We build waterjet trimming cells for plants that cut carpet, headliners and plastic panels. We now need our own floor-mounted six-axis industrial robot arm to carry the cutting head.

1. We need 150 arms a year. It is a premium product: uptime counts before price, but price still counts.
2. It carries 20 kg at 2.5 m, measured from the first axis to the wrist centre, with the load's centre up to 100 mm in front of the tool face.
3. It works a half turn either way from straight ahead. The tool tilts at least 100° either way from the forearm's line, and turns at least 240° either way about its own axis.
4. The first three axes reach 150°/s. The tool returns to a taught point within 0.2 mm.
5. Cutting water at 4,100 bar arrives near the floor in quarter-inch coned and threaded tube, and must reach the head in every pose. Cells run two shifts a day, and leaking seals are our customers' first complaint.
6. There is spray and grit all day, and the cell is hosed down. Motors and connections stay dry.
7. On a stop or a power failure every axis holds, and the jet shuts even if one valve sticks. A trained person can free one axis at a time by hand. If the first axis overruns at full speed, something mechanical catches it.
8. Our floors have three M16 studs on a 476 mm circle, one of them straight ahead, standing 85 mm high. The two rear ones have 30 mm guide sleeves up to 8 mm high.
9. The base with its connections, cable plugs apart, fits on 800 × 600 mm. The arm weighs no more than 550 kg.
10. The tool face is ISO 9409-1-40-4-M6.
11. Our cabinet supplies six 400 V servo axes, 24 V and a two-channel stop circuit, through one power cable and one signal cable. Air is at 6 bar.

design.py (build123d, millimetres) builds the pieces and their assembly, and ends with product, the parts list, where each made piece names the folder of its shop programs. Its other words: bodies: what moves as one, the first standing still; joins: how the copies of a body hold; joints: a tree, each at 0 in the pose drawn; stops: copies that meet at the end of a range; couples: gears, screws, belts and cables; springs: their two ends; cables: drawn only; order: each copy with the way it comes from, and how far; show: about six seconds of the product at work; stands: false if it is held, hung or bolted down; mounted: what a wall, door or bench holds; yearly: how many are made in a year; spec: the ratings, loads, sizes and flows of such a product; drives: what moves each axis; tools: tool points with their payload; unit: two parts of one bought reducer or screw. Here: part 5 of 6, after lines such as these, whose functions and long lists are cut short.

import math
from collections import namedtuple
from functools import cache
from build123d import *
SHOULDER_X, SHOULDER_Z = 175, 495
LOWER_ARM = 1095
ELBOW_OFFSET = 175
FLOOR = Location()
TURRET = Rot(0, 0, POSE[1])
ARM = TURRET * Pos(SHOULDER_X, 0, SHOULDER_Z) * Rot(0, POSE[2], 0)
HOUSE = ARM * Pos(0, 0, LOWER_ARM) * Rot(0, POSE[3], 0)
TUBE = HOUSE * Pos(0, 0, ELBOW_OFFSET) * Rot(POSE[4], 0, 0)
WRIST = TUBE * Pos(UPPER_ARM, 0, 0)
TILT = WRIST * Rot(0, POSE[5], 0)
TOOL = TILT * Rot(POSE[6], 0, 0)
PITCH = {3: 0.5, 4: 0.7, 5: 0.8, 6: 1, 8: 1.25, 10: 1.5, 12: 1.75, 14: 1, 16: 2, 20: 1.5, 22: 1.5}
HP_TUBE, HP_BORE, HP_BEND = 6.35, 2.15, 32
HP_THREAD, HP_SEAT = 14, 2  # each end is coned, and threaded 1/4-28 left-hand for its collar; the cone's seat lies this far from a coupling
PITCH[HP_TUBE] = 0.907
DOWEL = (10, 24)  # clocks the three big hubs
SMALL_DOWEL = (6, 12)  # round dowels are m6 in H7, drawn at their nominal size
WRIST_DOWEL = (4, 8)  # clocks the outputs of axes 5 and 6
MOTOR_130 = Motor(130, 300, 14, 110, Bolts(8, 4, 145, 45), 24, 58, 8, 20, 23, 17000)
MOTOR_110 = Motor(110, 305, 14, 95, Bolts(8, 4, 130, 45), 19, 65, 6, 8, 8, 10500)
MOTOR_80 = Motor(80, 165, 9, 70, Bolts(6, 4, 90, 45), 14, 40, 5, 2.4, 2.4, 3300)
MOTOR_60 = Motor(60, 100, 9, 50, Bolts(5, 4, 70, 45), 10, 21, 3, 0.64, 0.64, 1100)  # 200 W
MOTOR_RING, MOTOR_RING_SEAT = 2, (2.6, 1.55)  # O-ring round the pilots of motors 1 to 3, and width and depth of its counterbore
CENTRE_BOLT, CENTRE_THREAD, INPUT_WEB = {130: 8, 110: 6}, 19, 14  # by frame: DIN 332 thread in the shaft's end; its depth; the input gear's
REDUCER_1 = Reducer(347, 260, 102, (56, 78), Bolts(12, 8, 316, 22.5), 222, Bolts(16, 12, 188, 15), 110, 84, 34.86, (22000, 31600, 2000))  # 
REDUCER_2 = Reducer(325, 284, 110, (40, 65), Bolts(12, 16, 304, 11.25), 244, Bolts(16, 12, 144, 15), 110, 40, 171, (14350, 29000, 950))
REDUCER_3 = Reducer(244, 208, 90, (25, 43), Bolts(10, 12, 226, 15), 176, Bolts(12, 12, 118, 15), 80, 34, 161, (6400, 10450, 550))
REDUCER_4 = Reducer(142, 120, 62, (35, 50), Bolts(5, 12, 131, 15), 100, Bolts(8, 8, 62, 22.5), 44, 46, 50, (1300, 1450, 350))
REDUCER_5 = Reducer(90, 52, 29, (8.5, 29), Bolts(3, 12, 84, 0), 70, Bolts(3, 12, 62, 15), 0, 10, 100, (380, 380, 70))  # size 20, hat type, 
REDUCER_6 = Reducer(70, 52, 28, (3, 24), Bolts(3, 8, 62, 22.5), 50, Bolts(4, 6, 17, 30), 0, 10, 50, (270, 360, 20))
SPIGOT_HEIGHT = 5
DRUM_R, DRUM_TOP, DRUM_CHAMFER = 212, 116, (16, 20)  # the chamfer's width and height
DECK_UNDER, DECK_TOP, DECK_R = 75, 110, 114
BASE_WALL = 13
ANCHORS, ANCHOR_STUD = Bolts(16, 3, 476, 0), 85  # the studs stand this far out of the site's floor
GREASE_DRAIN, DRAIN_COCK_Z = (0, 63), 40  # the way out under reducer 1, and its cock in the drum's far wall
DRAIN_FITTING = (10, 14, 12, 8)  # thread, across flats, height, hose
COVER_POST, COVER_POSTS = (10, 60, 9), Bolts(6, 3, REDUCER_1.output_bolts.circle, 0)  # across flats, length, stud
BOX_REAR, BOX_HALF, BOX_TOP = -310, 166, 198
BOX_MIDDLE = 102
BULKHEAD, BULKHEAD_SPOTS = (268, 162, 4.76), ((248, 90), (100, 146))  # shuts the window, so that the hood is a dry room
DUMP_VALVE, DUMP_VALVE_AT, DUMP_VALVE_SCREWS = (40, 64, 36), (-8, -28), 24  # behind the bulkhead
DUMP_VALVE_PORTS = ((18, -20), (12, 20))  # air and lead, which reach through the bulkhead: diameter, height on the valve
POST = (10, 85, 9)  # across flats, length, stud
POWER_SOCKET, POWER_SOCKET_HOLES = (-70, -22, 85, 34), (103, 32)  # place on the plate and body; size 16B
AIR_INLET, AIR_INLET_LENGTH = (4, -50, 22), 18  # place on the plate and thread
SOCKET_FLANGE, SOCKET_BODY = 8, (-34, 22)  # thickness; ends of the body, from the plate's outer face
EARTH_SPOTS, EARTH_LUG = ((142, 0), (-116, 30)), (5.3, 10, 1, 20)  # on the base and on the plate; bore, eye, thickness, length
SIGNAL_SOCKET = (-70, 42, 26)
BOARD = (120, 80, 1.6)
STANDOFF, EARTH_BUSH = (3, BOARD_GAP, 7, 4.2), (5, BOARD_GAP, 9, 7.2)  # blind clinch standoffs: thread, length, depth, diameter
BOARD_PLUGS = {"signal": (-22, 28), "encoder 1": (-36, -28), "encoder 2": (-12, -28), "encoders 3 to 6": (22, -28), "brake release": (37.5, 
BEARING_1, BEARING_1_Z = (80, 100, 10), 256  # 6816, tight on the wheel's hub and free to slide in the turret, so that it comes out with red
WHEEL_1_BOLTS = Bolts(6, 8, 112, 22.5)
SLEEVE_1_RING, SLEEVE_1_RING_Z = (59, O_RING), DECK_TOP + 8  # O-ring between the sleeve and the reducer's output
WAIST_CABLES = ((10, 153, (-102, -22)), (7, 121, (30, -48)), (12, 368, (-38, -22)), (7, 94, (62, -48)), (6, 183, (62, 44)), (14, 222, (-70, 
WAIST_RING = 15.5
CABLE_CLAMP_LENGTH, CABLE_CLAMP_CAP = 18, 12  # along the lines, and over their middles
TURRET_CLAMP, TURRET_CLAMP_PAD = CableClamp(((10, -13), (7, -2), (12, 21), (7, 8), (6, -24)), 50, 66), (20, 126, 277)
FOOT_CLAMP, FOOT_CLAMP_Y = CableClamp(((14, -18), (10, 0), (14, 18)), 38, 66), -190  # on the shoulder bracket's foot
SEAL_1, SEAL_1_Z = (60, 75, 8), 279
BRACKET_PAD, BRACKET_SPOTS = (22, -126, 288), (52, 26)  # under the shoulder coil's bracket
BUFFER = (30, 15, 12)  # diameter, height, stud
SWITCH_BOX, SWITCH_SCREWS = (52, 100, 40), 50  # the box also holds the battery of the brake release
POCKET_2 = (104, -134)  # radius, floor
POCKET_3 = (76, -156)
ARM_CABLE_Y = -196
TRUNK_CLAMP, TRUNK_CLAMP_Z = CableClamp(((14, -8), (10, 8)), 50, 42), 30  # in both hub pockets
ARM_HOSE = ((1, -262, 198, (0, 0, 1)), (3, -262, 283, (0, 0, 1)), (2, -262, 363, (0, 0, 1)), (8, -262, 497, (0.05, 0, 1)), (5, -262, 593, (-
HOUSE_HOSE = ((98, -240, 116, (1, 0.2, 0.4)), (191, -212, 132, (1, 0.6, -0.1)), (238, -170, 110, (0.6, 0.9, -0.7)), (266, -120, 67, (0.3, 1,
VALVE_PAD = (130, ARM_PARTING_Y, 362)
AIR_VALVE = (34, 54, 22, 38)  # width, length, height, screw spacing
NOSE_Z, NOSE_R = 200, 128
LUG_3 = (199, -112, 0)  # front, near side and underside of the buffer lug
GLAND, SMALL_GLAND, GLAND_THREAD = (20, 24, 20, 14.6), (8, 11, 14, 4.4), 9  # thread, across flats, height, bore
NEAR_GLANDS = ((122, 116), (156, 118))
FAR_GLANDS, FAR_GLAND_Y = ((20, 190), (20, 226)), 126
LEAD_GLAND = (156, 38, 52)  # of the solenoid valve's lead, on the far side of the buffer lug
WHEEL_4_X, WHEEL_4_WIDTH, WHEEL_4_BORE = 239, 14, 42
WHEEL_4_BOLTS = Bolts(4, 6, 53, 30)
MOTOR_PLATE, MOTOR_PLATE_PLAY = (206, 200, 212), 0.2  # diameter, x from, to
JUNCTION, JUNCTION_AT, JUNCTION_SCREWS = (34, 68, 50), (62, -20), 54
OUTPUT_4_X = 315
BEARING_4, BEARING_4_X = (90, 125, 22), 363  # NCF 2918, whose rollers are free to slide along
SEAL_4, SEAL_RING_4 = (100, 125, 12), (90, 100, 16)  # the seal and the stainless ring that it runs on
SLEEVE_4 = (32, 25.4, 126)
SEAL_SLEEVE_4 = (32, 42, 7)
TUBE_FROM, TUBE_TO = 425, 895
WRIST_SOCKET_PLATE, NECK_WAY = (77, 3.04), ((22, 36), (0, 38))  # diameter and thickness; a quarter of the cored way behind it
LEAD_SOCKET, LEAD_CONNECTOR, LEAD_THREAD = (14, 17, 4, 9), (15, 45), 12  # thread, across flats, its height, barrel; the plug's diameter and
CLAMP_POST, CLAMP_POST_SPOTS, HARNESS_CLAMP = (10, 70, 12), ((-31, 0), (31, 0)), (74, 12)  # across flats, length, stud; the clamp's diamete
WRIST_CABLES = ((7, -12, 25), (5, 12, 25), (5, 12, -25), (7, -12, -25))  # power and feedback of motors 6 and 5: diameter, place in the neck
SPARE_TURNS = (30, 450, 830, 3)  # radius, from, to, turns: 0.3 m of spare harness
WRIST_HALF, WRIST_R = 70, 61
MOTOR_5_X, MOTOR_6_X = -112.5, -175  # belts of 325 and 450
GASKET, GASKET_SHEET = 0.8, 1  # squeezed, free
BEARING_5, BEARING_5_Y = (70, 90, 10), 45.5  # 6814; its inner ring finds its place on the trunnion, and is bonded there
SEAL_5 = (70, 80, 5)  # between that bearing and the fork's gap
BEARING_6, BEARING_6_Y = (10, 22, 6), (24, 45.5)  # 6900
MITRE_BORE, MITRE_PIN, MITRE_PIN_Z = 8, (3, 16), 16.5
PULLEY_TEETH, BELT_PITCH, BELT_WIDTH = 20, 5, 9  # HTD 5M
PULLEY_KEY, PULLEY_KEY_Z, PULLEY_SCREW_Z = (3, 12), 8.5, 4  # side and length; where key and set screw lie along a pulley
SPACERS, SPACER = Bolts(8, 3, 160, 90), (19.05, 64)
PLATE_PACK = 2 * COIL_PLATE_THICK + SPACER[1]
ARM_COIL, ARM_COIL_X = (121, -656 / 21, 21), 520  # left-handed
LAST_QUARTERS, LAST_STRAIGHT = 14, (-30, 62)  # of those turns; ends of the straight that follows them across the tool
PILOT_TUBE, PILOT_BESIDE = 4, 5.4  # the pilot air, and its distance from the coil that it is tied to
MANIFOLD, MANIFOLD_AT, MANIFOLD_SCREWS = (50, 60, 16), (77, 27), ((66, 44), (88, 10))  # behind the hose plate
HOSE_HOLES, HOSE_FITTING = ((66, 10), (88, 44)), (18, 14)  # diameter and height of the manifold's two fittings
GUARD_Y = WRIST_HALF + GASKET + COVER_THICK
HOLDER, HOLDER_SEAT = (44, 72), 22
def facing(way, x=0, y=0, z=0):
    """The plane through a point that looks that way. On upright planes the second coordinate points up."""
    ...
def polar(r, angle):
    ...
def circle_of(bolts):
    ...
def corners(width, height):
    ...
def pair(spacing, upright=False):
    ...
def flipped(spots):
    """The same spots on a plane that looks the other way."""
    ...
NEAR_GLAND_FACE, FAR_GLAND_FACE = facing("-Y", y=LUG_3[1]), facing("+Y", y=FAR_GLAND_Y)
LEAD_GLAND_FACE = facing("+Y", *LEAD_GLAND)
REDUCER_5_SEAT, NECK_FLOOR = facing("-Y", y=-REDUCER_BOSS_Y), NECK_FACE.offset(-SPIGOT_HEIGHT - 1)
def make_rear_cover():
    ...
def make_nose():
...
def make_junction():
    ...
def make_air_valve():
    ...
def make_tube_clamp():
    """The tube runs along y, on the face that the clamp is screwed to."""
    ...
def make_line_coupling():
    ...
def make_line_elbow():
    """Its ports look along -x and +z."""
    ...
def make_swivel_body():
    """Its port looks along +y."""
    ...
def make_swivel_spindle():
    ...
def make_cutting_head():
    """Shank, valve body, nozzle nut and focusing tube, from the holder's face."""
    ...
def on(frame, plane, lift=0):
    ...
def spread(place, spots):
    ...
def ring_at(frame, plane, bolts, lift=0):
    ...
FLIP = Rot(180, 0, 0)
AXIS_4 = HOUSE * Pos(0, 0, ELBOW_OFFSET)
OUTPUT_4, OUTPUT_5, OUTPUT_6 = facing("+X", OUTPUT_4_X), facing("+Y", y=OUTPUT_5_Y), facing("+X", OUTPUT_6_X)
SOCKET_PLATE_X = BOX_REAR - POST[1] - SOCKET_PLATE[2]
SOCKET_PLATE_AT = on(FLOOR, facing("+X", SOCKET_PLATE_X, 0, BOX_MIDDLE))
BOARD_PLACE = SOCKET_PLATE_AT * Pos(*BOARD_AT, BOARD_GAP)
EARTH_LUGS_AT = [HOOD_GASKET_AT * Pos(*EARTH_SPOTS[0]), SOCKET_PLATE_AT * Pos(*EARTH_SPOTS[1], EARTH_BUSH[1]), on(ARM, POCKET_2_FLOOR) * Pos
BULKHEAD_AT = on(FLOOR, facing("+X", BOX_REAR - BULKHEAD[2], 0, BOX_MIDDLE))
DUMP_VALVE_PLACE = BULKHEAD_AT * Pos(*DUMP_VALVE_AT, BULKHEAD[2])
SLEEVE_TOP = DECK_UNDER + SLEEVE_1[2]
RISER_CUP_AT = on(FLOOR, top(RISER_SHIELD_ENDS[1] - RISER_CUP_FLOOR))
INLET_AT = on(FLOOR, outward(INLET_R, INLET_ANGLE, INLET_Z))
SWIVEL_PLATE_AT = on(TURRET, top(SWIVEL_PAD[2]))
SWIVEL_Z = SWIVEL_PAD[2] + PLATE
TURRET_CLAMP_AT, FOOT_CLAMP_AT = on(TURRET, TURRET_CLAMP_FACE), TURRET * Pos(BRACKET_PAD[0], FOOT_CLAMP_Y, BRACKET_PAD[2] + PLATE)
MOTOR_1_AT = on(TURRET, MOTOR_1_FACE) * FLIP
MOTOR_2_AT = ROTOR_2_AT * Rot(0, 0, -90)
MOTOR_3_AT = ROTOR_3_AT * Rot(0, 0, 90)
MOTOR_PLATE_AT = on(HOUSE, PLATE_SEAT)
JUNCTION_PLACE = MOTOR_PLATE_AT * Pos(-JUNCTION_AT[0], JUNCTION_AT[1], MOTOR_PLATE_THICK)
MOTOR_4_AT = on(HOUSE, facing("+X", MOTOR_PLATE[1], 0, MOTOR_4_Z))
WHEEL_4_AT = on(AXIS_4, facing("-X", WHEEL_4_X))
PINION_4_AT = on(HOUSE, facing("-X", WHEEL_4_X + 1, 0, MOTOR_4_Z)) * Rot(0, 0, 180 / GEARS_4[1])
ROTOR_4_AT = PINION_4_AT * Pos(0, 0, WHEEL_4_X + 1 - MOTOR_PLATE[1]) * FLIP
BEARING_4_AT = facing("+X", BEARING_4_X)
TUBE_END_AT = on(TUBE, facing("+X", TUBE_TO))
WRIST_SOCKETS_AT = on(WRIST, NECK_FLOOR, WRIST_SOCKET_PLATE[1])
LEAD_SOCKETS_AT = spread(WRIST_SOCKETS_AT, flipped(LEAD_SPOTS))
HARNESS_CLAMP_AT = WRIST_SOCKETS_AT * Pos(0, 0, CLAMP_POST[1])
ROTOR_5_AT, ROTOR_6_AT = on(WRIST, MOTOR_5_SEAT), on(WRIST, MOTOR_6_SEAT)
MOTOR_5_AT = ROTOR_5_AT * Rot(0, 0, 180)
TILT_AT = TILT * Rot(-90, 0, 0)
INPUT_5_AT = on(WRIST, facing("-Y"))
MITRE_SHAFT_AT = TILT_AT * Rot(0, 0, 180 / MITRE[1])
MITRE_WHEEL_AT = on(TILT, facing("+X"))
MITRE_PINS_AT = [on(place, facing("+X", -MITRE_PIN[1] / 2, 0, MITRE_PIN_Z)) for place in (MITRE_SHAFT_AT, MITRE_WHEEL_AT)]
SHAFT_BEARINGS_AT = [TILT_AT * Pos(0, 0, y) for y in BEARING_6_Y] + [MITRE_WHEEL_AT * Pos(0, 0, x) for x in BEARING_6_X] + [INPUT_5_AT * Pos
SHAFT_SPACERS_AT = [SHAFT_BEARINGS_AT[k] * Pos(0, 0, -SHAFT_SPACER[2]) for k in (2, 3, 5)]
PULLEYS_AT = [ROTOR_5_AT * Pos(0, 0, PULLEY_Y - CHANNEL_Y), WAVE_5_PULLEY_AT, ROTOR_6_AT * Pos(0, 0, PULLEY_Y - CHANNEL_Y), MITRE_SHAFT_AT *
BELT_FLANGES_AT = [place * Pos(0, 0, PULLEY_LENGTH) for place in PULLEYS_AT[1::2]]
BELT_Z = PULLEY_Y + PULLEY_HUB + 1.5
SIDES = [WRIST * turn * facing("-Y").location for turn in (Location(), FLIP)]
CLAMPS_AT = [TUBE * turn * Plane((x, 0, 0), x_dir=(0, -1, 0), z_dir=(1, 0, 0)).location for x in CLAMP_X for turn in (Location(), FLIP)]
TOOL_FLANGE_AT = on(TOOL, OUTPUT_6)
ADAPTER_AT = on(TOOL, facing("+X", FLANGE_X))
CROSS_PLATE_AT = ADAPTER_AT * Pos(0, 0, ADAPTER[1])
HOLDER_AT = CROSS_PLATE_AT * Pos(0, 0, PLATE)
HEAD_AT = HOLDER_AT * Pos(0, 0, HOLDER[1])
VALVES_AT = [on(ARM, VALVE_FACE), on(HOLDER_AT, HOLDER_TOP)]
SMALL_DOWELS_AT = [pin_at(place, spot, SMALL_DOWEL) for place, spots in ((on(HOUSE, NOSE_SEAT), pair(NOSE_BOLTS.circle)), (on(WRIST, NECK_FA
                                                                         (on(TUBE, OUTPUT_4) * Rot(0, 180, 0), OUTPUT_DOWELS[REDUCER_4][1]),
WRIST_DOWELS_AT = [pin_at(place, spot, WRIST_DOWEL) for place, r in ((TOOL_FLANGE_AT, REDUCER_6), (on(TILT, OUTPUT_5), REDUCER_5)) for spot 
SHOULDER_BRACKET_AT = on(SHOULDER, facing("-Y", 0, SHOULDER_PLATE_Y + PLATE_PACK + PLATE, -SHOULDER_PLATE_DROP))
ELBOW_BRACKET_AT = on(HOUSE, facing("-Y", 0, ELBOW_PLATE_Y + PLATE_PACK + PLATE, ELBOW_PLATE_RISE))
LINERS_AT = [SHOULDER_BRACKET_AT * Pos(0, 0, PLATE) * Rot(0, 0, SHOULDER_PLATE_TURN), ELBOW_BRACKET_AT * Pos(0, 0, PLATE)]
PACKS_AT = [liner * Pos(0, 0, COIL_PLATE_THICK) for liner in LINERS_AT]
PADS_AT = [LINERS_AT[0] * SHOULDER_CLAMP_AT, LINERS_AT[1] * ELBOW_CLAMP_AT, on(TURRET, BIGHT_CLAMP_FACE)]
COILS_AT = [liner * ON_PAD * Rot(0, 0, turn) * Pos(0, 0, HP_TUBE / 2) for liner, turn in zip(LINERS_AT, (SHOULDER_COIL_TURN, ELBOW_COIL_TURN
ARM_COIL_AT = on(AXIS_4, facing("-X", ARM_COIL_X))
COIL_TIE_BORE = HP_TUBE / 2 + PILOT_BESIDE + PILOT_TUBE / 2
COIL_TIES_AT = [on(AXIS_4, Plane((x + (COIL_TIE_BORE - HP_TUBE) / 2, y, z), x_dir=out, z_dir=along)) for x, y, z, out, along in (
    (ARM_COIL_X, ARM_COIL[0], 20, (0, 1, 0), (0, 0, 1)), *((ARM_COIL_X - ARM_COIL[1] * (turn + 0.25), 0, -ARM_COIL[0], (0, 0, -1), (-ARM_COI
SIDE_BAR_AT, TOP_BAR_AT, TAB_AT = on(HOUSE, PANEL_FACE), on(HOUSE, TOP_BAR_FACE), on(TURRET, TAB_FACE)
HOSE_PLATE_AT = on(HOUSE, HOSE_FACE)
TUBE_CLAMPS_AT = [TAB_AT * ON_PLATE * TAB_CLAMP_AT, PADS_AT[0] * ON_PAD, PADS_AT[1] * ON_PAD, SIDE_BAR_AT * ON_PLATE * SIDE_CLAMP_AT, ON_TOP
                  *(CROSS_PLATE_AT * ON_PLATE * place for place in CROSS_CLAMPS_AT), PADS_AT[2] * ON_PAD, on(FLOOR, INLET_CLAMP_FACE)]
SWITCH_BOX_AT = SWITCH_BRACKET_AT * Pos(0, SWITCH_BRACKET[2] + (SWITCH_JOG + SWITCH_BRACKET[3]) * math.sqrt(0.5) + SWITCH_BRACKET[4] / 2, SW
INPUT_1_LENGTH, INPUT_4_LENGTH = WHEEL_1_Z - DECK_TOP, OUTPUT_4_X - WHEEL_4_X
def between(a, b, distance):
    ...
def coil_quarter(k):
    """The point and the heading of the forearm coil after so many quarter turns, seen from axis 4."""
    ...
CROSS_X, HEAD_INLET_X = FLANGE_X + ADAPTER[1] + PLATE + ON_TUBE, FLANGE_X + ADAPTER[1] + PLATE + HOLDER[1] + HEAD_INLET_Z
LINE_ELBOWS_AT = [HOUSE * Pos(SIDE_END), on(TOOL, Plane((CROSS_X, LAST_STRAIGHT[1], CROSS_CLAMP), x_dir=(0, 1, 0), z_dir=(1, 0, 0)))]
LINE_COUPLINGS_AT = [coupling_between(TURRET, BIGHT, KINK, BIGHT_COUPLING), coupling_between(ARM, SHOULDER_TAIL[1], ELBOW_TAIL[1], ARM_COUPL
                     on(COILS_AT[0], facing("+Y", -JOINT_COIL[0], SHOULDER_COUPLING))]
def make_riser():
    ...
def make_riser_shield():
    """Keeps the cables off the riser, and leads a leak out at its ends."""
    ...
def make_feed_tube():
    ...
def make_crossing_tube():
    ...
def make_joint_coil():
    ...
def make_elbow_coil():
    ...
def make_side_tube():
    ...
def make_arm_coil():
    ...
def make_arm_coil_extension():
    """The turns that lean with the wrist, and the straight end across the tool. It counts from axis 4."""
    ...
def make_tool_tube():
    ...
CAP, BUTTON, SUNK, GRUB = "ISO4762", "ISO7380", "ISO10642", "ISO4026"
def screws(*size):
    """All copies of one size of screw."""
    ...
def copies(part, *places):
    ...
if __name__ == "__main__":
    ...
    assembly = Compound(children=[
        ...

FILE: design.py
        HOUSE * make_rear_cover(),  # Rear cover-1
        *copies(make_gland(*GLAND), *spread(on(HOUSE, NEAR_GLAND_FACE), NEAR_GLANDS), *spread(on(HOUSE, FAR_GLAND_FACE), flipped(FAR_GLANDS)), *(place * FLIP for place in spread(BULKHEAD_AT, GLAND_SPOTS))),  # Cable gland
        on(HOUSE, LEAD_GLAND_FACE) * make_gland(*SMALL_GLAND),  # Small gland-1
        HOUSE * make_nose(),  # Nose-1
        on(TUBE, BEARING_4_AT) * make_inner_ring(*BEARING_4),  # Nose bearing inner ring-1
        on(AXIS_4, BEARING_4_AT) * make_outer_ring(*BEARING_4),  # Nose bearing outer ring-1
        on(AXIS_4, BEARING_4_AT, BEARING_4[2] + 0.5) * make_lip_seal(*SEAL_4),  # Nose seal-1
        on(TUBE, BEARING_4_AT, BEARING_4[2]) * make_ring(*SEAL_RING_4[:2], 0, SEAL_RING_4[2]),  # Nose seal ring-1
        on(AXIS_4, OUTPUT_4) * make_reducer_case(REDUCER_4),  # Reducer 4 case-1
        on(TUBE, OUTPUT_4) * make_reducer_output(REDUCER_4),  # Reducer 4 output-1
        on(AXIS_4, OUTPUT_4) * make_hollow_input(REDUCER_4, INPUT_4_LENGTH, SLEEVE_4[0] + 3, WHEEL_4_BORE, WHEEL_4_BOLTS),  # Reducer 4 input-1
        on(AXIS_4, OUTPUT_4, o_ring_z(REDUCER_4)) * make_o_ring(*case_ring(REDUCER_4)),  # O-ring 4-1
        on(TUBE, facing("-X", OUTPUT_4_X + SPIGOT_HEIGHT)) * make_axis_4_sleeve(),  # Axis 4 sleeve-1
        WHEEL_4_AT * make_axis_4_wheel(),  # Axis 4 wheel-1
        PINION_4_AT * make_axis_4_pinion(),  # Axis 4 pinion-1
        MOTOR_PLATE_AT * make_axis_4_motor_plate(),  # Axis 4 motor plate-1
        MOTOR_PLATE_AT * Pos(*PLATE_SLEEVE, MOTOR_PLATE_THICK - SEAL_SLEEVE_4[2]) * make_lip_seal(*SEAL_SLEEVE_4),  # Axis 4 sleeve seal-1
        JUNCTION_PLACE * make_junction(),  # Harness junction-1
        MOTOR_4_AT * make_stator(MOTOR_80),  # Motor 80 stator-1
        ROTOR_4_AT * make_rotor(MOTOR_80),  # Motor 80 rotor-1
        MOTOR_4_AT * make_brake(MOTOR_80),  # Motor 80 brake-1
        MOTOR_4_AT * make_encoder(MOTOR_80),  # Motor 80 encoder-1
        on(TUBE, OUTPUT_4) * make_tube_journal(),  # Tube journal-1
        on(TUBE, facing("+X", TUBE_FROM)) * make_arm_tube(),  # Arm tube-1
        TUBE_END_AT * make_tube_end(),  # Tube end-1
        on(WRIST, NECK_FLOOR) * make_wrist_socket_plate(),  # Wrist socket plate-1
        *copies(make_post(*CLAMP_POST), *spread(WRIST_SOCKETS_AT, CLAMP_POST_SPOTS)),  # Clamp post
        HARNESS_CLAMP_AT * make_harness_clamp(),  # Wrist harness clamp-1
        *copies(make_lead_socket(), *LEAD_SOCKETS_AT),  # Lead socket
        *copies(make_lead_connector(), *(place * Pos(0, 0, LEAD_SOCKET[2] + 1) for place in LEAD_SOCKETS_AT)),  # Lead connector
        WRIST * make_wrist_housing(),  # Wrist housing-1
        SMALL_DOWELS_AT[0] * make_dowel(*SMALL_DOWEL),  # Flange dowel-1
        *copies(make_diamond_pin(*SMALL_DOWEL), *SMALL_DOWELS_AT[1:]),  # Nose diamond pin
        *copies(make_diamond_pin(*WRIST_DOWEL), *WRIST_DOWELS_AT),  # Wrist diamond pin
        *copies(make_stator(MOTOR_60), MOTOR_5_AT, ROTOR_6_AT),  # Motor 60 stator
        *copies(make_rotor(MOTOR_60), ROTOR_5_AT, ROTOR_6_AT),  # Motor 60 rotor
        *copies(make_brake(MOTOR_60), MOTOR_5_AT, ROTOR_6_AT),  # Motor 60 brake
        *copies(make_encoder(MOTOR_60), MOTOR_5_AT, ROTOR_6_AT),  # Motor 60 encoder
        *copies(make_wrist_motor_plate(), ROTOR_5_AT, ROTOR_6_AT),  # Wrist motor plate
        *copies(make_pulley(), *PULLEYS_AT),  # Pulley
        *copies(make_belt_flange(), *BELT_FLANGES_AT),  # Belt flange
        SIDES[0] * Pos(MOTOR_5_X, 0, BELT_Z) * make_belt(-MOTOR_5_X),  # Axis 5 belt-1
        SIDES[1] * Pos(MOTOR_6_X, 0, BELT_Z) * make_belt(-MOTOR_6_X),  # Axis 6 belt-1
        on(WRIST, OUTPUT_5) * make_case_5(),  # Reducer 5 case-1
        on(TILT, OUTPUT_5) * make_reducer_output(REDUCER_5),  # Reducer 5 output-1
        INPUT_5_AT * make_input_5(),  # Reducer 5 input-1
        INPUT_5_AT * make_input_flange(),  # Input flange-1
        TILT_AT * make_tilt_housing(),  # Tilt housing-1
        TILT_AT * make_trunnion(),  # Trunnion-1
        TILT_AT * Pos(0, 0, BEARING_5_Y) * make_inner_ring(*BEARING_5),  # Trunnion bearing inner ring-1
        SIDES[1] * Pos(0, 0, BEARING_5_Y) * make_outer_ring(*BEARING_5),  # Trunnion bearing outer ring-1
        on(WRIST, facing("-Y", y=BEARING_5_Y), 0.5) * make_lip_seal(*SEAL_5),  # Trunnion seal-1
        *copies(make_inner_ring(*BEARING_6), *SHAFT_BEARINGS_AT),  # Shaft bearing inner ring
        *copies(make_outer_ring(*BEARING_6), *SHAFT_BEARINGS_AT),  # Shaft bearing outer ring
        *copies(make_shaft_spacer(), *SHAFT_SPACERS_AT),  # Shaft spacer
        MITRE_WHEEL_AT * make_bearing_carrier(),  # Bearing carrier-1
        on(TILT, CARRIER_SEAT) * make_carrier_shim(),  # Carrier shim-1
        MITRE_SHAFT_AT * make_mitre_shaft(),  # Mitre shaft-1
        SHAFT_BEARINGS_AT[1] * Pos(0, 0, -MITRE_SPACER) * make_mitre_spacer(),  # Mitre spacer-1
        *copies(make_mitre_gear(), MITRE_SHAFT_AT, MITRE_WHEEL_AT),  # Mitre gear
        *copies(make_dowel(*MITRE_PIN), *MITRE_PINS_AT),  # Gear pin
        *copies(make_key(), on(MITRE_SHAFT_AT, KEY_SEAT.plane), on(INPUT_5_AT, KEY_SEAT.plane)),  # Pulley key
        on(TILT, OUTPUT_6) * make_reducer_case(REDUCER_6),  # Reducer 6 case-1
        on(TOOL, OUTPUT_6) * make_reducer_output(REDUCER_6),  # Reducer 6 output-1
        MITRE_WHEEL_AT * make_input_6(),  # Reducer 6 input-1
        TOOL_FLANGE_AT * make_tool_flange(),  # Tool flange-1
        *copies(make_wrist_gasket(), *(side * Pos(0, 0, WRIST_HALF + (GASKET - GASKET_SHEET) / 2) for side in SIDES)),  # Wrist gasket
        *copies(make_wrist_cover(), *(side * Pos(0, 0, WRIST_HALF + GASKET) for side in SIDES)),  # Wrist cover
        SHOULDER_BRACKET_AT * make_shoulder_bracket(),  # Shoulder bracket-1
        ELBOW_BRACKET_AT * make_elbow_bracket(),  # Elbow bracket-1
        LINERS_AT[0] * make_shoulder_liner(),  # Shoulder liner-1
        LINERS_AT[1] * make_elbow_liner(),  # Elbow liner-1
        *copies(make_spacer(), *(place for pack in PACKS_AT for place in spread(pack, circle_of(SPACERS)))),  # Spacer
        *copies(make_coil_plate(), *(pack * Pos(0, 0, SPACER[1]) for pack in PACKS_AT)),  # Coil plate
        *copies(make_washer(), *(place for liner in LINERS_AT for place in ring_at(liner, top(PLATE_PACK), SPACERS))),  # Plate washer
        INLET_AT * make_line_coupling(),  # Pressure inlet-1
        FLOOR * make_riser(),  # Riser-1
        FLOOR * make_riser_shield(),  # Riser shield-1
        RISER_CUP_AT * make_riser_cup(),  # Riser cup-1
        on(FLOOR, top(SWIVEL_Z)) * make_swivel_spindle(),  # Swivel spindle-1
        on(TURRET, top(SWIVEL_Z)) * make_swivel_body(),  # Swivel body-1
        SWIVEL_PLATE_AT * make_swivel_plate(),  # Swivel plate-1
        TURRET * make_feed_tube(),  # Feed tube-1
        TURRET * make_crossing_tube(),  # Crossing tube-1
        COILS_AT[0] * make_joint_coil(),  # Joint coil-1
        COILS_AT[1] * make_elbow_coil(),  # Elbow coil-1
        HOUSE * make_side_tube(),  # Side tube-1
        *copies(make_line_elbow(), *LINE_ELBOWS_AT),  # Line elbow
        ARM_COIL_AT * make_arm_coil(),  # Arm coil-1
        AXIS_4 * make_arm_coil_extension(),  # Arm coil extension-1
        *copies(make_cable_tie(COIL_TIE_BORE), *COIL_TIES_AT),  # Coil tie
        TOOL * make_tool_tube(),  # Tool tube-1
        *copies(make_line_coupling(), *LINE_COUPLINGS_AT),  # Line coupling

        *copies(make_tube_clamp(), *TUBE_CLAMPS_AT),  # Tube clamp
        *copies(make_clamp_pad(), *PADS_AT),  # Clamp pad
        TAB_AT * make_supply_tab(),  # Supply tab-1
        SIDE_BAR_AT * make_side_bar(),  # Side bar-1
        TOP_BAR_AT * make_top_bar(),  # Top bar-1
        HOSE_PLATE_AT * make_hose_plate(),  # Hose plate-1
        HOSE_PLATE_AT * make_manifold(),  # Air manifold-1
        *copies(make_guard_clamp(), *CLAMPS_AT),  # Guard clamp
        *copies(make_guard(), *(side * Pos(0, 0, GUARD_Y) for side in SIDES)),  # Guard
        VALVES_AT[0] * make_air_valve(),  # Solenoid valve-1
        VALVES_AT[1] * make_air_valve(),  # Exhaust valve-1
        ADAPTER_AT * make_tool_adapter(),  # Tool adapter-1
        CROSS_PLATE_AT * make_cross_plate(),  # Cross plate-1
        HOLDER_AT * make_head_holder(),  # Head holder-1
        HEAD_AT * make_cutting_head(),  # Cutting head-1
        *screws(CAP, 3, 12),  # Cap screw M3x12
        *screws(CAP, 3, 20),  # Cap screw M3x20
        *screws(CAP, 3, 25),  # Cap screw M3x25
        *screws(CAP, 4, 12),  # Cap screw M4x12
        *screws(CAP, 4, 16),  # Cap screw M4x16
        *screws(CAP, 4, 20),  # Cap screw M4x20
        *screws(CAP, 4, 30),  # Cap screw M4x30
        *screws(CAP, 4, 60),  # Cap screw M4x60
        *screws(CAP, 5, 12),  # Cap screw M5x12
        *screws(CAP, 5, 16),  # Cap screw M5x16
        *screws(CAP, 5, 18),  # Cap screw M5x18
        *screws(CAP, 5, 20),  # Cap screw M5x20
        *screws(CAP, 5, 25),  # Cap screw M5x25
        *screws(CAP, 5, 30),  # Cap screw M5x30
        *screws(CAP, 6, 12),  # Cap screw M6x12
        *screws(CAP, 6, 16),  # Cap screw M6x16
        *screws(CAP, 6, 20),  # Cap screw M6x20
        *screws(CAP, 6, 25),  # Cap screw M6x25
        *screws(CAP, 6, 30),  # Cap screw M6x30
        *screws(CAP, 6, 45),  # Cap screw M6x45
        *screws(CAP, 6, 60),  # Cap screw M6x60
        *screws(CAP, 6, 100),  # Cap screw M6x100
        *screws(CAP, 8, 20),  # Cap screw M8x20
        *screws(CAP, 8, 25),  # Cap screw M8x25
        *screws(CAP, 8, 30),  # Cap screw M8x30
        *screws(CAP, 8, 40),  # Cap screw M8x40
        *screws(CAP, 10, 40),  # Cap screw M10x40
        *screws(CAP, 12, 45),  # Cap screw M12x45
        *screws(CAP, 16, 60),  # Cap screw M16x60
        *screws(BUTTON, 3, 6),  # Button screw M3x6
        *screws(BUTTON, 3, 10),  # Button screw M3x10
        *screws(BUTTON, 4, 8),  # Button screw M4x8
        *screws(BUTTON, 4, 12),  # Button screw M4x12
        *screws(BUTTON, 5, 8),  # Button screw M5x8
        *screws(BUTTON, 5, 10),  # Button screw M5x10
        *screws(BUTTON, 5, 12),  # Button screw M5x12
        *screws(BUTTON, 5, 16),  # Button screw M5x16
        *screws(BUTTON, 6, 12),  # Button screw M6x12
        *screws(BUTTON, 8, 20),  # Button screw M8x20
        *screws(BUTTON, 8, 25),  # Button screw M8x25
        *screws(BUTTON, 8, 30),  # Button screw M8x30
        *screws(SUNK, 3, 12),  # Countersunk screw M3x12
        *screws(SUNK, 6, 16),  # Countersunk screw M6x16
        *screws(SUNK, 8, 25),  # Countersunk screw M8x25
        *screws(GRUB, 3, 4),  # Set screw M3x4
        *screws(GRUB, 4, 4),  # Set screw M4x4
        *screws(GRUB, 5, 6),  # Set screw M5x6
        *screws(GRUB, 5, 8),  # Set screw M5x8
        *screws(GRUB, 6, 8),  # Set screw M6x8
        *screws(GRUB, 10, 10),  # Set screw M10x10
    ])


# ---------------------------------------------------------------- cables and lines
FRAMES = {"base": FLOOR, "turret": TURRET, "lower arm": ARM, "arm house": HOUSE, "forearm": TUBE, "tilt": TILT, "flange": TOOL}
X, Y, Z = Vector(1, 0, 0), Vector(0, 1, 0), Vector(0, 0, 1)


def point(frame, *xyz):
    return [round(v, 3) for v in (frame * Pos(*xyz)).position]


def way(frame, direction):
    return [round(v, 6) for v in ((frame * Pos(Vector(direction).normalized())).position - frame.position)]


def via(body, *stops, frame=None):
    """Points (x, y, z, heading) of a cable, in the coordinates of the body that holds it there."""
    frame = frame or FRAMES[body]
    return [[body, point(frame, x, y, z), way(frame, heading)] for x, y, z, heading in stops]


def cable(d, finish, *legs):
    return {"d": d, "finish": finish, "through": [stop for leg in legs for stop in leg]}


def up_the_waist(start, k):
    """From a point in the hood through its gland (the air: from the dump valve), slack over the base cover, and free up the sleeve beside the riser."""
    d, angle, gland = WAIST_CABLES[k]
    (x, y), (u, v) = polar(WAIST_RING, angle), polar(1, 180 + 0.3 * (angle - 180))
    stops = [(*start, X)]
    if gland:
        mouth, end = (Vector(BOX_REAR + reach, gland[0], BOX_MIDDLE + gland[1]) for reach in (-BULKHEAD[2] - GLAND[2], GLAND_THREAD))
        chord = (mouth - start).normalized()
        stops += [(*(mouth + start) / 2, chord * 2 * chord.X - X), (*mouth, X), (*end, X)]
    lane, side, fall = y + 66 * v, stops[-1][1], min(stops[-1][2], 100)
    return (via("base", *stops, (-200, (side + lane) / 2, (fall + 24) / 2, (110, lane - side, 24 - fall)), (x + 46 * u - 54, lane, 24, X), (x + 46 * u, y + 46 * v, 24, (-u, -v, 0)), (x, y, 68, Z))
            + via("turret", (x, y, SLEEVE_TOP - 2, Z)))


def through_the_clamp(k, place, clamp, lane):
    """From the sleeve's mouth, in a bow under the swivel, through one way of a cable clamp on the turret."""
    (x, y), (cx, cy, cz) = polar(WAIST_RING, WAIST_CABLES[k][1]), (TURRET.inverse() * place * Pos(clamp.ways[lane][1], 0, clamp.height - CABLE_CLAMP_CAP)).position
    side = math.copysign(1, cy)
    return via("turret", ((3 * x + cx) / 4, y + 44 * side, SLEEVE_TOP + 39, (0.2, side, 0)), *((cx, cy + end * side, cz, Y * side) for end in (-14, 14)))


def to_the_shoulder(k, lane):
    """Under the lower arm's sweep, through the clamp on the shoulder bracket, to the outside of axis 2."""
    x = BRACKET_PAD[0] + FOOT_CLAMP.ways[lane][1]
    return through_the_clamp(k, FOOT_CLAMP_AT, FOOT_CLAMP, lane) + via("turret", (x + 2, -238, 322, -Y), (x + 32, -284, 364 - 6 * lane, (0.6, 0, 0.8)))


def up_the_arm(lane, gland):
    """Into the hub on axis 2, up inside the lower arm from clamp to clamp, out on axis 3 and in at a gland of the arm house."""
    (gx, gz), x = gland, TRUNK_CLAMP.ways[lane][1]
    low, high = (floor - TRUNK_CLAMP.height + CABLE_CLAMP_CAP for r, floor in (POCKET_2, POCKET_3))
    near, far = TRUNK_CLAMP_Z - CABLE_CLAMP_LENGTH / 2, TRUNK_CLAMP_Z + CABLE_CLAMP_LENGTH / 2
    return (via("turret", (SHOULDER_X - 62 + 0.7 * x, -284, SHOULDER_Z - 72 - 0.7 * x, (1, 0.1, 0.9)))
            + via("lower arm", (x, low - 56, -near, Y), (x, low, near, Z), (x, low, far, Z), (x, ARM_CABLE_Y + 8, 116, Z), (x, -165, 400, Z), (x, -180, 800, Z), (x, ARM_CABLE_Y, LOWER_ARM - 100, Z),
                  (x, high, LOWER_ARM - far, Z), (x, high, LOWER_ARM - near, Z), (x, high - 46, LOWER_ARM + near, -Y))
            + via("arm house", (gx - 64, -290, gz - 52, (gx, 0, gz)), (gx, -212, gz, Y), (gx, LUG_3[1] - 22, gz, Y), (gx, -62, gz, Y)))


def to_the_wrist(k):
    """From the junction through the sleeve of axis 4, in spare turns along the arm tube, and through the harness clamp to its plug."""
    (d, plug_y, plug_z), (r, start, end, turns) = WRIST_CABLES[k], SPARE_TURNS
    y, z, rear, angle = math.copysign(5, plug_y), math.copysign(5, plug_z), MOTOR_PLATE[1] - JUNCTION[2], 75 - 90 * k
    advance, clamp = (end - start) / (2 * math.pi * turns), CLAMP_POST[1] + HARNESS_CLAMP[1]
    spare = [(start + (end - start) * n / (4 * turns), *polar(r, angle + 90 * n), (advance, *polar(r, angle + 90 * n + 90))) for n in range(4 * turns + 1)]
    return (via("arm house", (rear, JUNCTION_AT[0] - y, ELBOW_OFFSET + z, -X), (rear - 34 + y, JUNCTION_AT[0] / 2, ELBOW_OFFSET + z, -Y), (rear, y, ELBOW_OFFSET + z, X), (185, y, ELBOW_OFFSET + z, X))
            + via("forearm", (335, y, z, X), *spare) + via("forearm", (0, 0, clamp, -Z), (0, 0, LEAD_SOCKET[2] + 1 + LEAD_CONNECTOR[1], -Z), frame=LEAD_SOCKETS_AT[k]))


def wrist_lead(k):
    """From its socket to a wrist motor, with a bight that lets the motor be plugged outside the housing."""
    d, y, z = WRIST_CABLES[k]
    socket, r = (NECK_FLOOR.origin.X - WRIST_SOCKET_PLATE[1] + GLAND_THREAD, y, z, X), 3 * d + 2
    if z > 0:
        lane, turn = -r - 6, MOTOR_6_X + 62
        return via("forearm", socket, (-176, lane, 42, X), (turn, lane, 42, X), (turn + r, -6, 41, Y), (turn, r - 6, 40, -X), (MOTOR_6_X + 12, r - 19, 34, -X), frame=WRIST)
    return via("forearm", socket, (-172, -r, -43, X), (r - 172, 0, -43, Y), (-172, r, -40, -X), (-172 - r, 0, -37, -Y), (-172, -r, -35, X), (MOTOR_5_X - 12, 18 - r, -34, X), frame=WRIST)


def plug(body, place, m, side):
    """The last stretch into one of a motor's two plugs."""
    r, z = m.frame / 2 + 9, 60 - m.length
    return via(body, (r, side * m.frame / 9, z + 12, -Z), (r, side * m.frame / 9, z, -Z), frame=place)


def through_ties(stops):
    """Straight through each tie."""
    return [(*(Vector(stop[:3]) + Vector(stop[3]).normalized() * along), stop[3]) for stop in stops for along in (-10, 10)]


def hanging_loop(aside):
    """From the hose plate, with two spare turns for axis 3, to the solenoid valve."""
    x, y, z = VALVE_PAD
    turns = ((215, 50, 700, (-0.3, -0.1, -1)), (150, 30, 470, (-0.3, 0, -1)), (140, 20, 360, (0.3, 0, -1)), (205, 10, 330, (1, 0, 0.3)), (258, 0, 430, (-0.2, 0, 1)), (190, -30, 515, (-1, -0.3, -0.1)), (150, -66, 440, (0, -0.4, -1)),
             (190, -100, 375, (0.8, -0.4, -0.5)), (238, -130, 430, (-0.1, -0.3, 1)), (190, -160, 484, (-1, -0.3, 0)), (x + 12, y, 430, -Z), (x + 12, y, z + AIR_VALVE[1] / 2, -Z))
    return via("arm house", (268, 84 + aside, -10, (0.35, -0.1, -1))) + via("lower arm", *((u, v + aside, w, heading) for u, v, w, heading in turns))


def to_motor_3(gland, y, side):
    gx, gz = gland
    return via("arm house", (MOTOR_PLATE[1] - JUNCTION[2], y, 198, -X), (gx + 48, y - 6, gz, -X), (gx, y + 42, gz, Y), (gx, FAR_GLAND_Y + 22, gz, Y), (gx / 2 - side * 6, 194, gz / 2 + 32, -Z)) + plug("arm house", MOTOR_3_AT, MOTOR_110, side)


def beside_the_coil():
    """The pilot air in quarter turns; it is tied to the coil, and winds and bends with it."""
    bodies = ["arm house"] * 4 * ARM_COIL[2] + ["forearm"] * (LAST_QUARTERS - 7) + ["tilt"] * 4 + ["flange"] * 4
    return [stop for k, body in enumerate(bodies) for at, heading in [coil_quarter(k)] for stop in via(body, (*(at + X * PILOT_BESIDE), heading), frame=AXIS_4)]


def dump_valve_port(k):
    return point(DUMP_VALVE_PLACE, 0, DUMP_VALVE_PORTS[k][1], -BULKHEAD[2] - 2)


def board_plug(name):
    return tuple(point(BOARD_PLACE, *BOARD_PLUGS[name], BOARD[2]))


BLACK, BLUE, STEEL = "black rubber", "#1668c8 plastic", "stainless steel"
EARTH, CLEAR_TUBE = "#9bb814 plastic", "white plastic"
SOCKET_X, BOW_X = SOCKET_PLATE_X + SOCKET_BODY[1], BOX_REAR - 30
POWER_Y, POWER_Z = POWER_SOCKET[0], BOX_MIDDLE + POWER_SOCKET[1]
VALVE_PORT_Z = (HOLDER[0] + AIR_VALVE[2]) / 2

# Supply rails, all from the cabinet. Each channel of its stop circuit opens the drive contactors, the brake rail and the valve rail; a third contact stops the pump and opens its bleed-down valve:
#   motor phases, 3 x 400 V from six drives, through the power socket: axis 2 21 A rated and 60 A peak on 4 mm2, axes 1 and 3 8.5 A and 25 A on 1.5 mm2,
#     axis 4 2 A and 6 A, axes 5 and 6 0.8 A and 2.4 A on 0.75 mm2; each power cable has an earth core, which ends on its motor's case and so earths the link that carries it
#   brakes, 24 V 5 A for 0.8, 0.6, 0.6, 0.4, 0.3 and 0.3 A, switched and fused in the cabinet, through the power socket to six diodes on the board, each with a suppressor behind it, and back to a pair in each power cable;
#     the brake release box on the turret feeds one brake behind its diode, from its own battery, which the board's fused 24 V keeps charged, while its sunk button is pressed and the spring-return key switch is held
#   valve rail, 24 V 1 A, through the power socket: to both coils of the dump valve, whose spool switches the stop circuit watches, and by an output of the cabinet, the trunk, the junction
#     and a lead beside the hanging loop to the solenoid valve. Either valve, once dead, vents the cutting head, which its spring shuts
#   earth, 4 mm2, from the power socket to a screw on the base and to a bush on the connector plate, whose six screws bond the hood; a sealed branch of the trunk's earth core goes to a screw in the lower arm
#   electronics, 24 V 4 A, through the signal socket to the measuring board, which makes 5 V for the six encoders and backs them up from its 3.6 V cell
# Motors 1 and 2 have a power and a feedback cable each from the base. Motors 3 to 6 share two trunks up to the junction in the arm house.
# Each line has its contacts crimped on beforehand; they click into their keyed housings once it is through its glands.
# Nothing grips the waist's lines between the bulkhead and the turret's clamps, so axis 1 twists 0.7 m of torsion cable, over the sleeve's two plastic bushes.
CABLES = [
    cable(7, BLACK, via("base", (SOCKET_X, SIGNAL_SOCKET[0], BOX_MIDDLE + SIGNAL_SOCKET[1], X), (BOW_X + 12, -15, 144, Y), (*board_plug("signal"), -X))),
    cable(7, BLACK, via("base", (SOCKET_X, POWER_Y + 14, POWER_Z + 10, X), (BOW_X, -16, 116, (0, 1, 0.4)), (*board_plug("brakes"), -X))),
    cable(4, EARTH, via("base", (SOCKET_X, POWER_Y - 38, POWER_Z + 10, X), (BOW_X - 14, -122, 116, (0.3, -0.4, 1)), (BOX_REAR - 22, -140, 146, (1, -0.1, 0)), (BOX_REAR - 3, -EARTH_SPOTS[0][0], BOX_MIDDLE + EARTH_LUG[3], -Z))),
    cable(4, EARTH, via("base", (SOCKET_X, POWER_Y - 38, POWER_Z, X), (BOW_X - 14, -126, 110, (0, -0.2, 1)), (BOW_X - 22, -122, 164, (-0.7, 0.2, 0.7))), via("base", (0, EARTH_LUG[3], 3, -Y), frame=EARTH_LUGS_AT[1])),
    cable(4, EARTH, via("lower arm", (0, EARTH_LUG[3], 3, Y), frame=EARTH_LUGS_AT[2]), via("lower arm", (-33, -156, 8, (0.2, -1, 0)), (-16, -186, -8, (0.4, -0.7, -0.6)))),
    cable(6, BLACK, via("base", (SOCKET_X, POWER_Y + 38, POWER_Z + 10, X), (*dump_valve_port(1), X))),
    *(cable(WAIST_CABLES[k][0], BLACK, up_the_waist(start, k), through_the_clamp(k, TURRET_CLAMP_AT, TURRET_CLAMP, k), via("turret", (11 * k - 12, 180, 352, (-0.4, 0, 1)), (11 * k - 56, 104, 444, (-0.35, -0.9, 0.8))), plug("turret", MOTOR_1_AT, MOTOR_110, side))
      for k, start, side in ((0, (SOCKET_X, POWER_Y - 32, POWER_Z), 1), (1, board_plug("encoder 1"), -1))),
    *(cable(WAIST_CABLES[k][0], BLACK, up_the_waist(start, k), through_the_clamp(k, TURRET_CLAMP_AT, TURRET_CLAMP, k), via("turret", (100 - 8 * side, 210 - 10 * side, 366 + 6 * side, (1, 0.7, 0.8))), plug("turret", MOTOR_2_AT, MOTOR_130, side))
      for k, start, side in ((2, (SOCKET_X, POWER_Y + 32, POWER_Z), 1), (3, board_plug("encoder 2"), -1))),
    cable(6, BLACK, up_the_waist(board_plug("brake release"), 4), through_the_clamp(4, TURRET_CLAMP_AT, TURRET_CLAMP, 4), via("turret", (-50, 168, 326, (-1, 0, 0.25)), (-196, 84, 364, (-0.8, -0.6, 0)), (-238, 32, 364, -Y)),
          via("turret", (-SWITCH_BOX[0] / 2, 0, 14, X), frame=SWITCH_BOX_AT)),
    cable(14, BLACK, up_the_waist((SOCKET_X, POWER_Y, POWER_Z), 5), to_the_shoulder(5, 0), up_the_arm(0, NEAR_GLANDS[0]), via("arm house", (163, JUNCTION_AT[0] - JUNCTION[0] / 2, 158, Y))),
    cable(10, BLACK, up_the_waist(board_plug("encoders 3 to 6"), 6), to_the_shoulder(6, 1), up_the_arm(1, NEAR_GLANDS[1]), via("arm house", (184, JUNCTION_AT[0] - JUNCTION[0] / 2, 156, Y))),
    cable(10, BLACK, to_motor_3(FAR_GLANDS[0], 54, 1)),
    cable(7, BLACK, to_motor_3(FAR_GLANDS[1], 68, -1)),
    *(cable(d, BLACK, via("arm house", (x, 54, NOSE_Z + JUNCTION_AT[1] + JUNCTION[1] / 2, Z)), plug("arm house", MOTOR_4_AT, MOTOR_80, side)) for d, x, side in ((8, 160, -1), (6, 172, 1))),
    *(cable(d, BLACK, leg(k)) for k, (d, y, z) in enumerate(WRIST_CABLES) for leg in (to_the_wrist, wrist_lead)),
    # old grease leaves reducer 1 at its lowest point
    cable(DRAIN_FITTING[3], CLEAR_TUBE, via("base", (*GREASE_DRAIN, DECK_UNDER - 4, -Z), (0, GREASE_DRAIN[1] + 30, DRAIN_COCK_Z - 4, Y), (0, DRUM_R - 2 * BASE_WALL, DRAIN_COCK_Z, Y))),
    # air, 6 bar: from the inlet in the hood through the dump valve, outside the lower arm, to the manifold; the tied bundle of blue tubes is drawn as one hose
    cable(14, BLUE, via("base", (*point(SOCKET_PLATE_AT, *AIR_INLET[:2], AIR_INLET_LENGTH), X), (*dump_valve_port(0), X))),
    cable(14, BLUE, up_the_waist(point(DUMP_VALVE_PLACE, 0, DUMP_VALVE_PORTS[0][1], DUMP_VALVE[2]), 7), to_the_shoulder(7, 2), via("turret", (140, -296, 404, (1, 0, 0.9))),
          via("lower arm", (24, -286, -4, (-0.1, 0.1, 1)), (4, -266, 116, (-0.1, 0.1, 1)), *through_ties(ARM_HOSE), (-33, -264, 958, (0.25, 0, 1)), (-26, -268, LOWER_ARM - 50, Z)),
          via("arm house", (10, -258, 62, (0.8, 0.3, 0.9)), *through_ties(HOUSE_HOSE), (274, -50, 26, (0, 1, -0.4)), (264, 20, 11, (-0.3, 1, 0)), (LUG_3[0] + HOSE_FITTING[1], *HOSE_HOLES[0], -X))),
    # a sleeve in a hanging loop takes the air to the solenoid valve on the lower arm and brings the switched air back; its two tubes are drawn as one
    cable(11, BLACK, via("arm house", (LUG_3[0] + HOSE_FITTING[1], *HOSE_HOLES[1], X)), hanging_loop(0)),
    cable(4, BLACK, via("arm house", (172, JUNCTION_AT[0] - JUNCTION[0] / 2, 170, -Y), (160, 6, 112, (0, -0.3, -1)), (LEAD_GLAND[0], 2, LEAD_GLAND[2] + 22, -Z), *((LEAD_GLAND[0], LEAD_GLAND[1] + y, LEAD_GLAND[2], Y) for y in (-20, 26)),
                        (196, 124, 46, X), (244, 108, 26, (0.7, -0.3, -0.7))), hanging_loop(8)),
    # the switched air goes on along the far side of the nose and the whole forearm coil to the exhaust valve, and opens the cutting head; without air the head is shut
    cable(PILOT_TUBE, CLEAR_TUBE, via("arm house", (LUG_3[0] - MANIFOLD[2], 92, 36, -X), (166, 112, 74, (0, 0.4, 1)), (236, 134, 196, (1, 0, 0.8)), (340, 122, 262, X), (490, 127, 262, X), (ARM_COIL_X + PILOT_BESIDE, 127, 232, -Z),
                                      (ARM_COIL_X + PILOT_BESIDE, ARM_COIL[0], 202, -Z)),
          beside_the_coil(), via("flange", (CROSS_X + 4, -52, 36, (1, 0.5, 0)), (CROSS_X + 32, -AIR_VALVE[0] / 2, VALVE_PORT_Z, Y))),
    cable(PILOT_TUBE, CLEAR_TUBE, via("flange", (0, AIR_VALVE[1] / 2, AIR_VALVE[2] / 2, Y), frame=VALVES_AT[1]), via("flange", (0, 14.5, 18, -Y), frame=HEAD_AT)),
]

# ---------------------------------------------------------------- the product
ORANGE, DARK = "#e8641b paint", "#3f414a plastic"


def made(material, finish, *names):
    return {name: {"folder": name.lower().replace(" ", "_"), "material": material, "finish": finish} for name in names}


def bought(what, finish, grams, tapped=None, **more):
    return {"bought": what, "finish": finish, "grams": round(grams), **({"threads": tapped} if tapped else {}), **more}


def motor_pieces(m):
    what = f"AC servo motor, {m.frame} frame, 400 V {m.newton_metres} N m, with {'' if m is MOTOR_60 else 'FKM shaft seal, '}24 V holding brake of {m.brake} N m and absolute encoder"
    tapped = threads(m.bolts.size, 0, -m.flange, circle_of(m.bolts)) if m is MOTOR_60 else None
    centre = threads(CENTRE_BOLT[m.frame], m.shaft_length, m.shaft_length - CENTRE_THREAD) if m.frame in CENTRE_BOLT else None
    parts = (("stator", ORANGE if m.frame > 100 else "black paint", 0.68, tapped), ("rotor", "steel", 0.18, centre), ("brake", "blackened steel", 0.11, None), ("encoder", "black plastic", 0.03, None))
    return {f"Motor {m.frame} {part}": bought(what, finish, share * m.grams, holes) for part, finish, share, holes in parts}


def reducer_pieces(axis, r, what, input_threads=None, case_threads=None):
    tapped = threads(r.output_bolts.size, 0, -OUTPUT_THREAD[r], circle_of(r.output_bolts))
    finish = ORANGE if axis <= 3 else "nickel" if axis == 6 else "steel"
    parts = (("case", finish, case_threads), ("output", finish, tapped), ("input", "steel", input_threads))
    return {f"Reducer {axis} {part}": bought(f"{what}, {r.ratio}:1", look, grams, holes) for (part, look, holes), grams in zip(parts, r.grams)}


def o_ring_piece(bore, cord):
    return {"bought": f"ORING {bore}x{cord}", "material": "rubber NBR"}


def wheel_threads(length, bolts):
    return threads(bolts.size, -length, 2.3 * bolts.size - length, circle_of(bolts))


def collar_threads(*ports):
    """The thread of the collar in each port (plane, seat) of a pressure fitting."""
    return [{"male": False, "d": HP_TUBE, "pitch": PITCH[HP_TUBE], "from": list(plane.offset(seat + HP_THREAD).origin), "to": list(plane.offset(seat).origin)} for plane, seat in ports]


def end_thread(end, inward):
    return [{"male": True, "d": HP_TUBE, "pitch": PITCH[HP_TUBE], "from": list(end), "to": list(between(end, inward, HP_THREAD))}]


def post_piece(flats, length, stud):
    return bought(f"hexagon spacer M6 x {length}, male and female", "zinc steel", 0.64 * length, threads(6, 0, -stud, male=True) + threads(6, length, length - 14))


def cable_clamp_piece(clamp):
    return bought(f"split cable clamp with rubber liners, for {', '.join(str(d) for d, x in clamp.ways)} mm", "black plastic", clamp.height * clamp.spacing / 55, material="PP")


PIECES = {
    **made("ductile iron", ORANGE, "Base", "Turret", "Lower arm"),
    **made("aluminium A356", ORANGE, "Arm house", "Rear cover", "Nose", "Wrist housing", "Wrist cover"),
    **made("structural steel S355", ORANGE, "Tube journal", "Arm tube", "Tube end", "Shoulder bracket", "Elbow bracket", "Side bar", "Top bar", "Supply tab", "Hose plate", "Cross plate", "Switch bracket", "Stop plate", "Swivel plate"),
    **made("mild steel S235", "zinc steel", "Wrist motor plate", "Wrist socket plate", "Bulkhead", "Connector plate", "Clamp pad"),
    **made("steel DC01", "black paint", "Connector hood", "Hood visor", "Base cover"),
    **made("steel C45", "blackened steel", "Axis 4 sleeve", "Mitre shaft", "Input flange", "Bearing carrier", "Shaft spacer"),
    **made("alloy steel 42CrMo4", "zinc steel", "Stop dog"),
    **made("stainless steel 303", "stainless steel", "Tool flange", "Trunnion", "Axis 1 sleeve", "Riser cup"),
    **made("stainless steel 304", "stainless steel", "Crush tube", "Slinger", "Carrier shim"),
    **made("alloy steel 42CrMo4", "blackened steel", "Axis 1 wheel", "Axis 1 pinion", "Axis 4 wheel", "Axis 4 pinion"),
    **made("aluminium 6061-T6", ORANGE, "Tilt housing", "Guard clamp"),
    **made("aluminium 6061-T6", "aluminium", "Axis 4 motor plate", "Pulley", "Spacer", "Tool adapter", "Head holder"),
    **made("acetal (POM)", DARK, "Coil plate", "Shoulder liner", "Elbow liner"),
    **made("acetal (POM)", "white plastic", "Guard"),
    **made("rubber NBR", "black rubber", "Wrist gasket", "Plate gasket"),
    **made("stainless steel 316", "stainless steel", "Riser", "Feed tube", "Crossing tube", "Joint coil", "Elbow coil", "Side tube", "Tool tube"),
    **made("FR4", "green plastic", "Measuring board"),
    **made("foam", "black rubber", "Hood gasket"),
    **made("steel DC01", "zinc steel", "Belt flange"),
    **made("steel C45", "blackened steel", "Mitre spacer"),
    **{name: entry for m in (MOTOR_130, MOTOR_110, MOTOR_80, MOTOR_60) for name, entry in motor_pieces(m).items()},
    **reducer_pieces(1, REDUCER_1, "hollow cycloidal reducer RV-200C", wheel_threads(INPUT_1_LENGTH, WHEEL_1_BOLTS)),
    **reducer_pieces(2, REDUCER_2, "cycloidal reducer RV-320E"),
    **reducer_pieces(3, REDUCER_3, "cycloidal reducer RV-110E"),
    **reducer_pieces(4, REDUCER_4, "hollow strain wave reducer, size 32, with crossed roller bearing and input bearings", wheel_threads(INPUT_4_LENGTH, WHEEL_4_BOLTS)),
    **reducer_pieces(5, REDUCER_5, "hat-type strain wave reducer SHG-20, high torque, with sealed crossed roller bearing", threads(4, INPUT_END, INPUT_END - FLANGE_THREAD),
                     threads(REDUCER_5.case_bolts.size, -REDUCER_5.length, CASE_5_THREAD - REDUCER_5.length, circle_of(REDUCER_5.case_bolts))),
    **reducer_pieces(6, REDUCER_6, "sealed flat strain wave reducer, size 20, nickel-plated, with crossed roller bearing"),
    **{f"{place} bearing {ring} ring": bought("{}, {} x {} x {}".format(what, *size), "steel", grams) for place, what, size, masses in (
        ("Wheel", "ball bearing 6816", BEARING_1, (48, 102)), ("Nose", "full complement cylindrical roller bearing NCF 2918 C3", BEARING_4, (300, 480)),
        ("Trunnion", "ball bearing 6814-2RS C3", BEARING_5, (42, 92)), ("Shaft", "ball bearing 6900-2RS", BEARING_6, (3, 7))) for ring, grams in zip(("inner", "outer"), masses)},
    "Nose seal ring": bought("hardened stainless seal ring {} x {} x {}, plunge-ground".format(*SEAL_RING_4), STEEL, 185),
    **{name: bought("radial lip seal {} x {} x {}, NBR".format(*size), BLACK, size[0] / 2, material="rubber NBR") for name, size in (("Axis 1 sleeve seal", SEAL_1), ("Nose seal", SEAL_4), ("Axis 4 sleeve seal", SEAL_SLEEVE_4), ("Trunnion seal", SEAL_5))},
    **{f"O-ring {axis}": o_ring_piece(*case_ring(r)) for axis, r in enumerate((REDUCER_1, REDUCER_2, REDUCER_3, REDUCER_4), 1)},
    **{f"Motor {m.frame} O-ring": o_ring_piece(m.pilot, MOTOR_RING) for m in (MOTOR_110, MOTOR_130)},
    "Sleeve O-ring": o_ring_piece(*SLEEVE_1_RING),
    **{f"Axis {axis} belt": bought(f"toothed belt HTD {PULLEY_TEETH * BELT_PITCH - 2 * x:.0f}-5M-{BELT_WIDTH}", BLACK, 15, material="rubber CR") for axis, x in ((5, MOTOR_5_X), (6, MOTOR_6_X))},
    "Mitre gear": bought("steel mitre gear, module 1, 20 teeth, hardened, bore 8", "blackened steel", 18),
    **{name: {"bought": "ISO2338 {}x{}".format(*size)} for name, size in (("Flange dowel", SMALL_DOWEL), ("Gear pin", MITRE_PIN))},
    **{name: {"bought": "diamond locating pin {} r6 x {}, hardened and ground".format(*size), "finish": "steel", "grams": grams} for name, size, grams in (("Hub dowel", DOWEL, 11), ("Nose diamond pin", SMALL_DOWEL, 2), ("Wrist diamond pin", WRIST_DOWEL, 0.6))},
    "Anchor stud": {"bought": f"ROD M{ANCHORS.size}x{ANCHOR_STUD}"},
    "Anchor washer": {"bought": f"ISO7089 M{ANCHORS.size}"},
    "Anchor nut": {"bought": f"ISO4032 M{ANCHORS.size}"},
    "Pulley key": bought("parallel key DIN 6885 A {0} x {0} x {1}".format(*PULLEY_KEY), "steel", 1),
    **{name: bought(f"blind clinch standoff M{d} x {length}", "zinc steel", d * d / 10, threads(d, length, length - depth)) for name, (d, length, depth, outside) in (("Standoff", STANDOFF), ("Earth bush", EARTH_BUSH))},
    "Earth lug": bought("ring terminal M5 for 4 mm2, tinned copper", "nickel", 2),
    "Air inlet": bought("bulkhead push-in fitting M22 for 14 hose, with seal", "nickel", 50, threads(AIR_INLET[2], 0, AIR_INLET_LENGTH, male=True)),
    "Air inlet nut": bought("lock nut M22 x 1.5", "nickel", 11, threads(AIR_INLET[2], 0, 6)),
    "Air manifold": bought("air manifold block with hose fittings, 10 bar", "aluminium", 120, threads(5, 0, -12, MANIFOLD_SCREWS)),
    "Hood post": post_piece(*POST),

    "Cover post": post_piece(*COVER_POST),
    "Clamp post": post_piece(*CLAMP_POST),
    "Drain fitting": bought("push-in fitting M10 for 8 tube, with seal", "nickel", 14, threads(DRAIN_FITTING[0], 0, -GLAND_THREAD, male=True)),
    "Drain cock": bought("bulkhead ball cock M10 for 8 tube", "nickel", 45, threads(DRAIN_FITTING[0], 0, -BASE_WALL - 2, male=True)),
    "Air dump valve": bought("two-channel safety exhaust valve with spool switches and silencer, normally venting, 24 V 5 W, 10 bar, IP65", "black paint", 330, threads(4, 0, 10, pair(DUMP_VALVE_SCREWS))),
    "Buffer": bought("rubber buffer 30 x 15 with M8 stud", BLACK, 25, threads(8, 0, -BUFFER[2], male=True)),
    "Sleeve bush": bought("push-in edge bush for a 50.8 bore", "black plastic", 9, material="PA6"),
    **{name: cable_clamp_piece(clamp) for name, clamp in (("Turret cable clamp", TURRET_CLAMP), ("Shoulder cable clamp", FOOT_CLAMP), ("Trunk clamp", TRUNK_CLAMP))},
    **dict.fromkeys(("Cable tie", "Coil tie"), {"bought": "cable tie, 4.8 wide", "finish": "white plastic", "material": "PA6"}),
    "Push-mount tie": {"bought": "cable tie, 4.8 wide, with a stand-off and a fir-tree peg for a 6 mm hole", "finish": "white plastic", "material": "PA6"},
    "Wrist harness clamp": bought(f"split round strain relief plate, {HARNESS_CLAMP[0]} across, with four grommets", "black plastic", 55, material="PA6"),
    "Lead socket": bought("round panel socket M12, keyed, mounting thread M14 x 1, 630 V 8 A", "nickel", 14,
                          threads(LEAD_SOCKET[0], 0, -GLAND_THREAD, male=True) + threads(LEAD_THREAD, LEAD_SOCKET[2] + 1, LEAD_SOCKET[2] + LEAD_SOCKET[3], male=True, pitch=1)),
    "Lead connector": bought("round cable plug M12, keyed, with coupling nut, 630 V 8 A", "black plastic", 16, threads(LEAD_THREAD, 0, LEAD_SOCKET[3] - 1, pitch=1)),
    "Plate washer": bought("large washer ISO 7093 M8", "zinc steel", 6),
    "Cable gland": bought("cable gland M20 x 1.5", "black plastic", 12, threads(GLAND[0], 0, -GLAND_THREAD, male=True)),
    "Small gland": bought("cable gland M8 x 1.25, for 3 to 5 mm", "nickel", 7, threads(SMALL_GLAND[0], 0, -GLAND_THREAD, male=True)),
    "Power socket": bought("industrial panel socket, size 16B with gasket, 400 V, 3 x 40 A, 16 x 16 A, 12 x 10 A and earth, keyed", "grey paint", 320, threads(4, 0, -SOCKET_FLANGE, shifted(POWER_SOCKET_SPOTS, -POWER_SOCKET[0], -POWER_SOCKET[1]))),
    "Signal socket": bought("round panel socket M23 with gasket, 19 poles, keyed", "nickel", 70, threads(4, 0, -SOCKET_FLANGE, corners(28, 28))),
